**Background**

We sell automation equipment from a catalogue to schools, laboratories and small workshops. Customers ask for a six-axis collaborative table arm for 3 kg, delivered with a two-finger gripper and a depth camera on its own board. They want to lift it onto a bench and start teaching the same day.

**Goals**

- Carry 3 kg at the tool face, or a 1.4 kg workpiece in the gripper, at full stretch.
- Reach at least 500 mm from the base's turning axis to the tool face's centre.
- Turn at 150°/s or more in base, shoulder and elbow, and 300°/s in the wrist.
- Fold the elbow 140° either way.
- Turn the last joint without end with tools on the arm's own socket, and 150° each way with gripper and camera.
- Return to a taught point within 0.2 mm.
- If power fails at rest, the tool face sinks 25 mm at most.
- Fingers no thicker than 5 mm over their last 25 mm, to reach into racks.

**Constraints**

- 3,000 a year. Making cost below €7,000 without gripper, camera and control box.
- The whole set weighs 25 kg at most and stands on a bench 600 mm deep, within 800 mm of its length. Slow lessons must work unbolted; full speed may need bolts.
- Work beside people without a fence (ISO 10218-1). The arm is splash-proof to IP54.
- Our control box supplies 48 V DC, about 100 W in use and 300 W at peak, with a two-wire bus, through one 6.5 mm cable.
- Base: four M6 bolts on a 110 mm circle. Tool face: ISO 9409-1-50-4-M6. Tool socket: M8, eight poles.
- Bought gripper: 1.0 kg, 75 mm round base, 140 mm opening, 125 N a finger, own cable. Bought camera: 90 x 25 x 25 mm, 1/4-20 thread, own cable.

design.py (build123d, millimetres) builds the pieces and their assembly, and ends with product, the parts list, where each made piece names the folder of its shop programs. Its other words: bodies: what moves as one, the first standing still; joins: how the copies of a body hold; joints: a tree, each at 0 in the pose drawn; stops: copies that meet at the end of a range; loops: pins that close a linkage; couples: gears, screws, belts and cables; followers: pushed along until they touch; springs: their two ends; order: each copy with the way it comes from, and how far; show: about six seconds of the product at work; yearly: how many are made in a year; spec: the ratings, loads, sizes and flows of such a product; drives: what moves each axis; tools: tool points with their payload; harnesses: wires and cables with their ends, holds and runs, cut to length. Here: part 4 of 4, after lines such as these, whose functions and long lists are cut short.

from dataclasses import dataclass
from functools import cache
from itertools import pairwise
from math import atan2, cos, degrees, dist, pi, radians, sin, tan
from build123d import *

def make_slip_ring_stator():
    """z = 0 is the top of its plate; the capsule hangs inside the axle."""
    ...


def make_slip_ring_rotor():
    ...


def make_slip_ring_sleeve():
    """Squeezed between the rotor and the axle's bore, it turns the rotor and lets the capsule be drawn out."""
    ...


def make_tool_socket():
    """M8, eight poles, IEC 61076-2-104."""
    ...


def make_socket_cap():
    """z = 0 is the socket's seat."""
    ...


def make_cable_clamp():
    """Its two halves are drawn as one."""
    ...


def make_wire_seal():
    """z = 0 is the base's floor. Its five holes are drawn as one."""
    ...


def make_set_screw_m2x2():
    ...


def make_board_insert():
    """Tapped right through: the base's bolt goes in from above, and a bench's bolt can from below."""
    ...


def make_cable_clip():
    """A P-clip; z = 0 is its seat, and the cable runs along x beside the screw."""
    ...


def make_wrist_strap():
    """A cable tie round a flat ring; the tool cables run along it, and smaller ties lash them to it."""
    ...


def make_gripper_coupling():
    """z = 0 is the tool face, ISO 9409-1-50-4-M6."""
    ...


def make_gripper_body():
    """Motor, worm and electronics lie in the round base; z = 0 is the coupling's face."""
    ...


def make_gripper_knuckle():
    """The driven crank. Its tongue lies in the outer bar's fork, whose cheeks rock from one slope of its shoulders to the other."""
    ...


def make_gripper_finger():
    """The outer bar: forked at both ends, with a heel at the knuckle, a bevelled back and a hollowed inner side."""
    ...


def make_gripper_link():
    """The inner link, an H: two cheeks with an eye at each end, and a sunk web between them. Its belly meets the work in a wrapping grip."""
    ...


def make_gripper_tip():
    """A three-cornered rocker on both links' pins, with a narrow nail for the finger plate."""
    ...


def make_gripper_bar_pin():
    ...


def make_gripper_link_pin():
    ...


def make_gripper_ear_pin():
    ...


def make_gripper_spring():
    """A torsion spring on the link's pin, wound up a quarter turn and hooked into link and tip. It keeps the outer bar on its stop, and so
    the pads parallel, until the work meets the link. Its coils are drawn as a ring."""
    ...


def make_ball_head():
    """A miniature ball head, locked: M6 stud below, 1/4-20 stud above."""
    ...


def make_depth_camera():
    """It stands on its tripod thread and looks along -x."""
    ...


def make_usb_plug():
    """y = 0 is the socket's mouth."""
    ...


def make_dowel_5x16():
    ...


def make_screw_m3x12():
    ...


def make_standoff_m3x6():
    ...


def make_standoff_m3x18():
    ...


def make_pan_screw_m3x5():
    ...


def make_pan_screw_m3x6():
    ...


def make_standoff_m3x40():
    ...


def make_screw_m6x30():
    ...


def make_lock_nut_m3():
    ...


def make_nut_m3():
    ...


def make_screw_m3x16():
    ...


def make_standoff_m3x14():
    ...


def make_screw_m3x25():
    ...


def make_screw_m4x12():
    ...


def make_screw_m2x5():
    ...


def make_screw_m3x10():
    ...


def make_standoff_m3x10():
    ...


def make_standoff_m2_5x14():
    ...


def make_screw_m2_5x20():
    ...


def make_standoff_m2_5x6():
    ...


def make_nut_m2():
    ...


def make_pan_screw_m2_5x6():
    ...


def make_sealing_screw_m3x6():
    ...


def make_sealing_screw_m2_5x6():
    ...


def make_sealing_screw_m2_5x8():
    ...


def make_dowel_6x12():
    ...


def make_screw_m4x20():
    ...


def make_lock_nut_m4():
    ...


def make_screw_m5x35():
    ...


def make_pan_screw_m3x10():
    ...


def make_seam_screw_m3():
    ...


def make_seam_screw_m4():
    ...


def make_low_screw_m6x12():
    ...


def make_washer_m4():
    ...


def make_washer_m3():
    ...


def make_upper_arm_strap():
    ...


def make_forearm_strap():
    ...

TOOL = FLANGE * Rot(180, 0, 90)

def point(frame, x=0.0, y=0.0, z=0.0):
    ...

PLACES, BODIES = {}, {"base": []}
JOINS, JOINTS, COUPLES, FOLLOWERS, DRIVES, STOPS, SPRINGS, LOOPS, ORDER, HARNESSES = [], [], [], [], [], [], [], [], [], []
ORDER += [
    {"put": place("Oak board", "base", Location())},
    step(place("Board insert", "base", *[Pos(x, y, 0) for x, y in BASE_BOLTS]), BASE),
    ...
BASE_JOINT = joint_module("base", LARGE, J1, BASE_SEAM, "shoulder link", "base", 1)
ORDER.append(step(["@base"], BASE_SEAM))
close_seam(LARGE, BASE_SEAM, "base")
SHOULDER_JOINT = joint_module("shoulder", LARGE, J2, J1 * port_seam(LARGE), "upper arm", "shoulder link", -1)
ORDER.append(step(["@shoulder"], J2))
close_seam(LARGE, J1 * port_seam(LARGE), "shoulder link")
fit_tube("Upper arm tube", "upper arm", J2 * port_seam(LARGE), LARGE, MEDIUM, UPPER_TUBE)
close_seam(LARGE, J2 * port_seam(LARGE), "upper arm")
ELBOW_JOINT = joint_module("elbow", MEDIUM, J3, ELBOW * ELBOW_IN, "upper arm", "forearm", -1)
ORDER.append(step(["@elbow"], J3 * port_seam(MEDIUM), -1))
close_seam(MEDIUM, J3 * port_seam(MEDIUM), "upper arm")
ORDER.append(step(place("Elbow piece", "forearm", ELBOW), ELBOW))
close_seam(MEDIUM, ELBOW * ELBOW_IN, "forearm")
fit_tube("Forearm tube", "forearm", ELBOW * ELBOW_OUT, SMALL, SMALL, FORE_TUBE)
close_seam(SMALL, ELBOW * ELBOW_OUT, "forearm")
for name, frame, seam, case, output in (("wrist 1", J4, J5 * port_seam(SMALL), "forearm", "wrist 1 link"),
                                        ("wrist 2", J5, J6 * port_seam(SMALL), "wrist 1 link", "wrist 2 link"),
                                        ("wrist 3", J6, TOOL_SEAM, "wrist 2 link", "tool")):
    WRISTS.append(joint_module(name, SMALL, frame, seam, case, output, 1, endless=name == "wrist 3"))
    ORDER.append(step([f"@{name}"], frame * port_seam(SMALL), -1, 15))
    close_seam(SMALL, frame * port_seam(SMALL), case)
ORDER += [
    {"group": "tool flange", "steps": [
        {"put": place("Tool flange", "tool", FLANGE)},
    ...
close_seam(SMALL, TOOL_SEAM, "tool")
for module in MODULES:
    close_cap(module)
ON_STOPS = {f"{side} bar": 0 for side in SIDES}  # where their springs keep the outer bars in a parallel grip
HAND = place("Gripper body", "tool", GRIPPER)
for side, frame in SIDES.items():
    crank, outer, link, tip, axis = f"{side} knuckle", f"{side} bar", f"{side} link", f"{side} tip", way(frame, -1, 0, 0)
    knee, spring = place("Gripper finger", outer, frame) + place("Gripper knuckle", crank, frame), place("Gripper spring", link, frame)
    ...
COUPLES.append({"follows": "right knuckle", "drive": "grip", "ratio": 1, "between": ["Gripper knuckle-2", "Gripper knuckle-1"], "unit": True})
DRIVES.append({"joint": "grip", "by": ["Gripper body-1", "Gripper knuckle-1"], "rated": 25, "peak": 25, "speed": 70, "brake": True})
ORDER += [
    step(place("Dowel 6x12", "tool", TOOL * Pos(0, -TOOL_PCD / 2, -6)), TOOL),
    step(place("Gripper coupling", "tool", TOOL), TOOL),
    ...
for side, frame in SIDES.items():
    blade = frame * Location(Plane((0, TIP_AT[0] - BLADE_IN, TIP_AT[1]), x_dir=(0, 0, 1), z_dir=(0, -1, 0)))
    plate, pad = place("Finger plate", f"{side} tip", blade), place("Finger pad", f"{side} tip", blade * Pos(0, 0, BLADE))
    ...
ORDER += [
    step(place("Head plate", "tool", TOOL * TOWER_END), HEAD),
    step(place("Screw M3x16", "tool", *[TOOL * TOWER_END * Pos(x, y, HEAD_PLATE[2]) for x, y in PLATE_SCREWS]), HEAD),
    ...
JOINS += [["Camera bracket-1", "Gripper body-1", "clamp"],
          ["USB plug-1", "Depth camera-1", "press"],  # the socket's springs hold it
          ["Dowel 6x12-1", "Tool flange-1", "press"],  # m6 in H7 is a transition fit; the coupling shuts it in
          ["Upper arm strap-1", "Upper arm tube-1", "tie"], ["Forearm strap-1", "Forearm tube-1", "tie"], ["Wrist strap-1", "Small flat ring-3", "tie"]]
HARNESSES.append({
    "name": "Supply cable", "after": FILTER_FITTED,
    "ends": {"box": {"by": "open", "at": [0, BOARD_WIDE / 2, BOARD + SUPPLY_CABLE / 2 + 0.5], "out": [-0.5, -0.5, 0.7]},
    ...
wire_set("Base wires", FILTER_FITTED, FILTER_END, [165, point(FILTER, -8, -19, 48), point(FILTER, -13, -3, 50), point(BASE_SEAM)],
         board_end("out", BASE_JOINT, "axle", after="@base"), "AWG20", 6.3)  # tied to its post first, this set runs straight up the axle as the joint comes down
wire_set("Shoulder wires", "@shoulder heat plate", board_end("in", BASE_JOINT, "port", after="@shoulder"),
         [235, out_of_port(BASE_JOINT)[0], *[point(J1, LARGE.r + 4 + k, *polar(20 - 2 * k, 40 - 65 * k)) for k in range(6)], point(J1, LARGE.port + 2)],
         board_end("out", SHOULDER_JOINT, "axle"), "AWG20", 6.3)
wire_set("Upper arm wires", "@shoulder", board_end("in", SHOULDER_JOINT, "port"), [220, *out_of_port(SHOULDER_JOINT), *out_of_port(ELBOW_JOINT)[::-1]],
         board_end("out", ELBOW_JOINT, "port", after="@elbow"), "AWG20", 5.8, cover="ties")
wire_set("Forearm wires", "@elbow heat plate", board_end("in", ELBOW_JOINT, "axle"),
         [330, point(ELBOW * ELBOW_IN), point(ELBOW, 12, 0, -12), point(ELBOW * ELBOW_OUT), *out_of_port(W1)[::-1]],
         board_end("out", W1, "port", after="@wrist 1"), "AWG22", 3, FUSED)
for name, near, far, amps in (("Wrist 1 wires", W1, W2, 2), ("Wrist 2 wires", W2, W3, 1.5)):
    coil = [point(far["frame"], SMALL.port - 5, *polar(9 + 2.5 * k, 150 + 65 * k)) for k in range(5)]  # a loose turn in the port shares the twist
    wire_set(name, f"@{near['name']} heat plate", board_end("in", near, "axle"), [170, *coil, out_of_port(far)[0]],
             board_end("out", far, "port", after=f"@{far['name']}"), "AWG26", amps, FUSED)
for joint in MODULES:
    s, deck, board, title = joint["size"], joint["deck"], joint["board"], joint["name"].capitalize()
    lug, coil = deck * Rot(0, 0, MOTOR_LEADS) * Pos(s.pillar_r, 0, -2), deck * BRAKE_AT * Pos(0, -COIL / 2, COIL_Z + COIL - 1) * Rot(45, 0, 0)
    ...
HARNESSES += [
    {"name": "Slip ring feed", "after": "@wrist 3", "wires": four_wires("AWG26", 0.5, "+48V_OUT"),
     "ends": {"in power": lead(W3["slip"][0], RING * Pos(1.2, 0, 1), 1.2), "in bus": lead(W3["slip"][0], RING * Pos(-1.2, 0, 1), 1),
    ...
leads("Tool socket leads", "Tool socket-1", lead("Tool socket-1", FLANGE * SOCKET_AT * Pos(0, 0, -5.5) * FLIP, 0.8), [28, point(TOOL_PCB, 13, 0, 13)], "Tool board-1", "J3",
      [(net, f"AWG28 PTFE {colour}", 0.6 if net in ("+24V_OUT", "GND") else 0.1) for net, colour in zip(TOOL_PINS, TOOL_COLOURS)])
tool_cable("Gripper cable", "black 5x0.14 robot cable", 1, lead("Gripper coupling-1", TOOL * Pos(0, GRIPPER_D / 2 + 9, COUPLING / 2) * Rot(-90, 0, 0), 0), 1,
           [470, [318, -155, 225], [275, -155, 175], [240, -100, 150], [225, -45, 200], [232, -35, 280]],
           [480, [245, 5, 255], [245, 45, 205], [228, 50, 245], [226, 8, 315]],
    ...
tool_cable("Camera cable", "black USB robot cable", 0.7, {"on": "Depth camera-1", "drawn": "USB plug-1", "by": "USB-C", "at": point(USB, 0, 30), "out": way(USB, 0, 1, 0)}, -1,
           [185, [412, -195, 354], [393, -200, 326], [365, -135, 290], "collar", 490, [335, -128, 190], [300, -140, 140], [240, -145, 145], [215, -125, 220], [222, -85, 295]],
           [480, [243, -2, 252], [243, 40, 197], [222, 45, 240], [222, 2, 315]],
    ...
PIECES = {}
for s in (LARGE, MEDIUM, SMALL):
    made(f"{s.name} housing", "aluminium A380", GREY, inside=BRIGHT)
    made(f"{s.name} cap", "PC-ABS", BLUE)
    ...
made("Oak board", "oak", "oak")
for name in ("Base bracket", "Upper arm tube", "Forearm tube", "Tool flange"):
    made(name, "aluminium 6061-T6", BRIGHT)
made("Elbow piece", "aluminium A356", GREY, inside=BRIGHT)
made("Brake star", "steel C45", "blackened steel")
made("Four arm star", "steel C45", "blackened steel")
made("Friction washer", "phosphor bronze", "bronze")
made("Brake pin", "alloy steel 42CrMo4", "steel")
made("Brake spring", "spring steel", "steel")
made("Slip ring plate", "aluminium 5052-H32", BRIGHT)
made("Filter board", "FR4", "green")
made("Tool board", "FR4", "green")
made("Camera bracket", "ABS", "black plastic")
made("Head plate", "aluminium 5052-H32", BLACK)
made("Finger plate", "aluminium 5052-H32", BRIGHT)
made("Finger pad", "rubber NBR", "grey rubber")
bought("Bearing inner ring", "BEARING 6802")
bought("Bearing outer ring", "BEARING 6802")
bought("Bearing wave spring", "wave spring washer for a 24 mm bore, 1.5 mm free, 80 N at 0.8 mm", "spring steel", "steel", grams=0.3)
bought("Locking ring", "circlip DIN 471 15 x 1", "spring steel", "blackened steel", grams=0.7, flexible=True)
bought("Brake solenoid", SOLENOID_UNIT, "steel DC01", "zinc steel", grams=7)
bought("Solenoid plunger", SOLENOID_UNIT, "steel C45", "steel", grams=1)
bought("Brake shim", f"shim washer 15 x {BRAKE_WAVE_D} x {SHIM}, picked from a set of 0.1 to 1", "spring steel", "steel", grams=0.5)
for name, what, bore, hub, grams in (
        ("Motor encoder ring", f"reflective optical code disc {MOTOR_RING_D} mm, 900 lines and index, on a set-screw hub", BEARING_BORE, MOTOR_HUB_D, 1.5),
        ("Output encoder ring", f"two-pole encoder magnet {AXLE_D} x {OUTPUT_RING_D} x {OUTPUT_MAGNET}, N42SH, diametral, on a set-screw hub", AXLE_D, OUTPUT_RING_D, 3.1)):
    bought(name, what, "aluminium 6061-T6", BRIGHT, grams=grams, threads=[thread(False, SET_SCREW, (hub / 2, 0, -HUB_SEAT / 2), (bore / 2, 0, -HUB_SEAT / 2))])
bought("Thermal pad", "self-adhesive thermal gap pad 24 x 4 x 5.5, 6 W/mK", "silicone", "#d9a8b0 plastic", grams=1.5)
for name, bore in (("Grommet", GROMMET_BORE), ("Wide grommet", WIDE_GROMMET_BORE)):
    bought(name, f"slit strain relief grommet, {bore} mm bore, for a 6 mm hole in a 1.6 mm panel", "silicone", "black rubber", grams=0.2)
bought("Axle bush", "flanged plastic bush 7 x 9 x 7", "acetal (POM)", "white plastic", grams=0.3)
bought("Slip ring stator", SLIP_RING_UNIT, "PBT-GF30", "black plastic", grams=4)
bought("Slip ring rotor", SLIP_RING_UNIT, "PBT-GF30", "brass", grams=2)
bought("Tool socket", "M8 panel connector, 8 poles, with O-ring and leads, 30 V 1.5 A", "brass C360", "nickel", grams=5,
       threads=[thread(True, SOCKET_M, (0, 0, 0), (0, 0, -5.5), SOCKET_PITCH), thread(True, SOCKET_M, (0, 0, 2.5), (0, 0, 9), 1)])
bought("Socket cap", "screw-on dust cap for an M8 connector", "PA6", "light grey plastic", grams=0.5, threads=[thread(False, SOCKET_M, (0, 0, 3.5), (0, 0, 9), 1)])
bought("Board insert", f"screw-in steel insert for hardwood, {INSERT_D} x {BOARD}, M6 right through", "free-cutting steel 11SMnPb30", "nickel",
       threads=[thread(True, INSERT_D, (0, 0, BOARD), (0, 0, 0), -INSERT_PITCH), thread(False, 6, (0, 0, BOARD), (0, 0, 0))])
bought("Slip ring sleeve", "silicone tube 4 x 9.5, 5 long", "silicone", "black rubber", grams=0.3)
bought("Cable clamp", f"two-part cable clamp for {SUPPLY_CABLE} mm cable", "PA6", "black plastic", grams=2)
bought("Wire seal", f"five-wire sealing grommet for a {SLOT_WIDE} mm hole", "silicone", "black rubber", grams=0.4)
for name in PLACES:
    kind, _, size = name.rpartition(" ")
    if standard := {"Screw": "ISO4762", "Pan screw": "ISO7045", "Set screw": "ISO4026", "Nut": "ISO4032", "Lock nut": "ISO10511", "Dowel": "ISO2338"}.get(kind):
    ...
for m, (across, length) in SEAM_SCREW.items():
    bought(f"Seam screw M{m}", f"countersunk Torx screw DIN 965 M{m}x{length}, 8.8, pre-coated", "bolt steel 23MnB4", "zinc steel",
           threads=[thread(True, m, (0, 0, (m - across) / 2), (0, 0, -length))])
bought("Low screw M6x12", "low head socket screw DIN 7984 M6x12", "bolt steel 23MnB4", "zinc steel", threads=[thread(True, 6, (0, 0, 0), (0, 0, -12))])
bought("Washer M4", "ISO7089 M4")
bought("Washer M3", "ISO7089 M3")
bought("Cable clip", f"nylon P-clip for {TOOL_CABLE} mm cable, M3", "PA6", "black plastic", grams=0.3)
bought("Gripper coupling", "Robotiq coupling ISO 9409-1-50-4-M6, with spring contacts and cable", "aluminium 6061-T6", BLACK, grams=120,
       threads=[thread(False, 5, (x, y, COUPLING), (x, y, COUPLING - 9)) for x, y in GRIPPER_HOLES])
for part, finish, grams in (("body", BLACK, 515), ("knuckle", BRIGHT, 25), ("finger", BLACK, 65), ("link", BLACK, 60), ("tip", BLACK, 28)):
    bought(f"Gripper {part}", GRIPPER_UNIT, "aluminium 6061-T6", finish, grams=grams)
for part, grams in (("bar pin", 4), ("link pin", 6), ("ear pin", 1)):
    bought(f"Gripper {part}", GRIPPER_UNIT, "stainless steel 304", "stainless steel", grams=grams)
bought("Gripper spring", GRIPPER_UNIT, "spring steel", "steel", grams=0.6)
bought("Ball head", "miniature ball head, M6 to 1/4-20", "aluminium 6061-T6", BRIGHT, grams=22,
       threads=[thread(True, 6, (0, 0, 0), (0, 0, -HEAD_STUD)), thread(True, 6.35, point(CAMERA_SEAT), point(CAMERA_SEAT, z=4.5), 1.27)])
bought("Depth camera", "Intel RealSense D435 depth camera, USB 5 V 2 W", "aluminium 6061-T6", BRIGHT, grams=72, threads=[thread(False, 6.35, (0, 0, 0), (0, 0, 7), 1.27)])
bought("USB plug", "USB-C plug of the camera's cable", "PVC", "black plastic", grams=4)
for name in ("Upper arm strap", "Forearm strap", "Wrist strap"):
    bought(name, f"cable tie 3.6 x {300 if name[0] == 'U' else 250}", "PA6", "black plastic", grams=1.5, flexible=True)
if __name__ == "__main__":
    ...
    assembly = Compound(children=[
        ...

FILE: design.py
        *[at * make_slip_ring_stator() for at in PLACES["Slip ring stator"]],  # Slip ring stator
        *[at * make_slip_ring_rotor() for at in PLACES["Slip ring rotor"]],  # Slip ring rotor
        *[at * make_tool_socket() for at in PLACES["Tool socket"]],  # Tool socket
        *[at * make_socket_cap() for at in PLACES["Socket cap"]],  # Socket cap
        *[at * make_slip_ring_sleeve() for at in PLACES["Slip ring sleeve"]],  # Slip ring sleeve
        *[at * make_cable_clamp() for at in PLACES["Cable clamp"]],  # Cable clamp
        *[at * make_wire_seal() for at in PLACES["Wire seal"]],  # Wire seal
        *[at * make_dowel_5x16() for at in PLACES["Dowel 5x16"]],  # Dowel 5x16
        *[at * make_screw_m3x12() for at in PLACES["Screw M3x12"]],  # Screw M3x12
        *[at * make_standoff_m3x6() for at in PLACES["Standoff M3x6"]],  # Standoff M3x6
        *[at * make_standoff_m3x18() for at in PLACES["Standoff M3x18"]],  # Standoff M3x18
        *[at * make_pan_screw_m3x5() for at in PLACES["Pan screw M3x5"]],  # Pan screw M3x5
        *[at * make_pan_screw_m3x6() for at in PLACES["Pan screw M3x6"]],  # Pan screw M3x6
        *[at * make_standoff_m3x40() for at in PLACES["Standoff M3x40"]],  # Standoff M3x40
        *[at * make_board_insert() for at in PLACES["Board insert"]],  # Board insert
        *[at * make_screw_m6x30() for at in PLACES["Screw M6x30"]],  # Screw M6x30
        *[at * make_set_screw_m2x2() for at in PLACES["Set screw M2x2"]],  # Set screw M2x2
        *[at * make_lock_nut_m3() for at in PLACES["Lock nut M3"]],  # Lock nut M3
        *[at * make_nut_m3() for at in PLACES["Nut M3"]],  # Nut M3
        *[at * make_screw_m3x16() for at in PLACES["Screw M3x16"]],  # Screw M3x16
        *[at * make_standoff_m3x14() for at in PLACES["Standoff M3x14"]],  # Standoff M3x14
        *[at * make_screw_m3x25() for at in PLACES["Screw M3x25"]],  # Screw M3x25
        *[at * make_screw_m4x12() for at in PLACES["Screw M4x12"]],  # Screw M4x12
        *[at * make_screw_m2x5() for at in PLACES["Screw M2x5"]],  # Screw M2x5
        *[at * make_screw_m3x10() for at in PLACES["Screw M3x10"]],  # Screw M3x10
        *[at * make_standoff_m3x10() for at in PLACES["Standoff M3x10"]],  # Standoff M3x10
        *[at * make_standoff_m2_5x14() for at in PLACES["Standoff M2.5x14"]],  # Standoff M2.5x14
        *[at * make_screw_m2_5x20() for at in PLACES["Screw M2.5x20"]],  # Screw M2.5x20
        *[at * make_standoff_m2_5x6() for at in PLACES["Standoff M2.5x6"]],  # Standoff M2.5x6
        *[at * make_nut_m2() for at in PLACES["Nut M2"]],  # Nut M2
        *[at * make_pan_screw_m2_5x6() for at in PLACES["Pan screw M2.5x6"]],  # Pan screw M2.5x6
        *[at * make_sealing_screw_m3x6() for at in PLACES["Sealing screw M3x6"]],  # Sealing screw M3x6
        *[at * make_sealing_screw_m2_5x6() for at in PLACES["Sealing screw M2.5x6"]],  # Sealing screw M2.5x6
        *[at * make_sealing_screw_m2_5x8() for at in PLACES["Sealing screw M2.5x8"]],  # Sealing screw M2.5x8
        *[at * make_dowel_6x12() for at in PLACES["Dowel 6x12"]],  # Dowel 6x12
        *[at * make_screw_m4x20() for at in PLACES["Screw M4x20"]],  # Screw M4x20
        *[at * make_lock_nut_m4() for at in PLACES["Lock nut M4"]],  # Lock nut M4
        *[at * make_screw_m5x35() for at in PLACES["Screw M5x35"]],  # Screw M5x35
        *[at * make_pan_screw_m3x10() for at in PLACES["Pan screw M3x10"]],  # Pan screw M3x10
        *[at * make_seam_screw_m3() for at in PLACES["Seam screw M3"]],  # Seam screw M3
        *[at * make_seam_screw_m4() for at in PLACES["Seam screw M4"]],  # Seam screw M4
        *[at * make_low_screw_m6x12() for at in PLACES["Low screw M6x12"]],  # Low screw M6x12
        *[at * make_washer_m4() for at in PLACES["Washer M4"]],  # Washer M4
        *[at * make_washer_m3() for at in PLACES["Washer M3"]],  # Washer M3
        *[at * make_cable_clip() for at in PLACES["Cable clip"]],  # Cable clip
        *[at * make_gripper_coupling() for at in PLACES["Gripper coupling"]],  # Gripper coupling
        *[at * make_gripper_body() for at in PLACES["Gripper body"]],  # Gripper body
        *[at * make_gripper_knuckle() for at in PLACES["Gripper knuckle"]],  # Gripper knuckle
        *[at * make_gripper_finger() for at in PLACES["Gripper finger"]],  # Gripper finger
        *[at * make_gripper_link() for at in PLACES["Gripper link"]],  # Gripper link
        *[at * make_gripper_tip() for at in PLACES["Gripper tip"]],  # Gripper tip
        *[at * make_gripper_bar_pin() for at in PLACES["Gripper bar pin"]],  # Gripper bar pin
        *[at * make_gripper_link_pin() for at in PLACES["Gripper link pin"]],  # Gripper link pin
        *[at * make_gripper_ear_pin() for at in PLACES["Gripper ear pin"]],  # Gripper ear pin
        *[at * make_gripper_spring() for at in PLACES["Gripper spring"]],  # Gripper spring
        *[at * make_ball_head() for at in PLACES["Ball head"]],  # Ball head
        *[at * make_depth_camera() for at in PLACES["Depth camera"]],  # Depth camera
        *[at * make_usb_plug() for at in PLACES["USB plug"]],  # USB plug
        *[at * make_upper_arm_strap() for at in PLACES["Upper arm strap"]],  # Upper arm strap
        *[at * make_forearm_strap() for at in PLACES["Forearm strap"]],  # Forearm strap
        *[at * make_wrist_strap() for at in PLACES["Wrist strap"]],  # Wrist strap
    ])

product = {
    "name": "Six-axis collaborative robot arm, 3 kg, with gripper and camera",
    "yearly": 3000,
    "pieces": PIECES, "bodies": BODIES, "joins": JOINS, "joints": JOINTS, "couples": COUPLES, "followers": FOLLOWERS, "loops": LOOPS, "stops": STOPS, "springs": SPRINGS,
    "drives": DRIVES, "order": ORDER, "harnesses": HARNESSES,
    "tools": [{"on": "Tool flange-1", "at": point(TOOL), "payload_kg": 3}],  # in use, gripper and camera take 1.4 kg of it
    "show": [
        {"move": {"base": -40, "shoulder": -10, "elbow": -14, "wrist 1": 90, "wrist 2": 10, "wrist 3": -45, "grip": 19, **ON_STOPS}, "seconds": 1.3},
        {"move": {"shoulder": 8, "elbow": -24, "wrist 1": 82}, "seconds": 0.8},
        {"move": {"grip": -10, **ON_STOPS}, "seconds": 0.6},
        {"move": {"base": 35, "shoulder": -20, "elbow": -25, "wrist 1": 30, "wrist 2": 30, "wrist 3": 45}, "seconds": 1.5},
        {"move": {"base": 0, "shoulder": 0, "elbow": 0, "wrist 1": 0, "wrist 2": 0, "wrist 3": 0}, "seconds": 1.3},
        {"move": {"grip": 0, **ON_STOPS}, "seconds": 0.5}],
    "spec": {"grams": 11000 + 1400 + 8900,  # the arm; gripper and camera; the oak board, estimated from its size
             "volts": 48, "watts": 100,
             # lying loose, the board holds some 15 N m and suits slow work; for full speed it is bolted to the bench by its four inserts
             "mates": [["Base bracket-1", "PCD 110"], ["Tool flange-1", "PCD 50"]]},
}
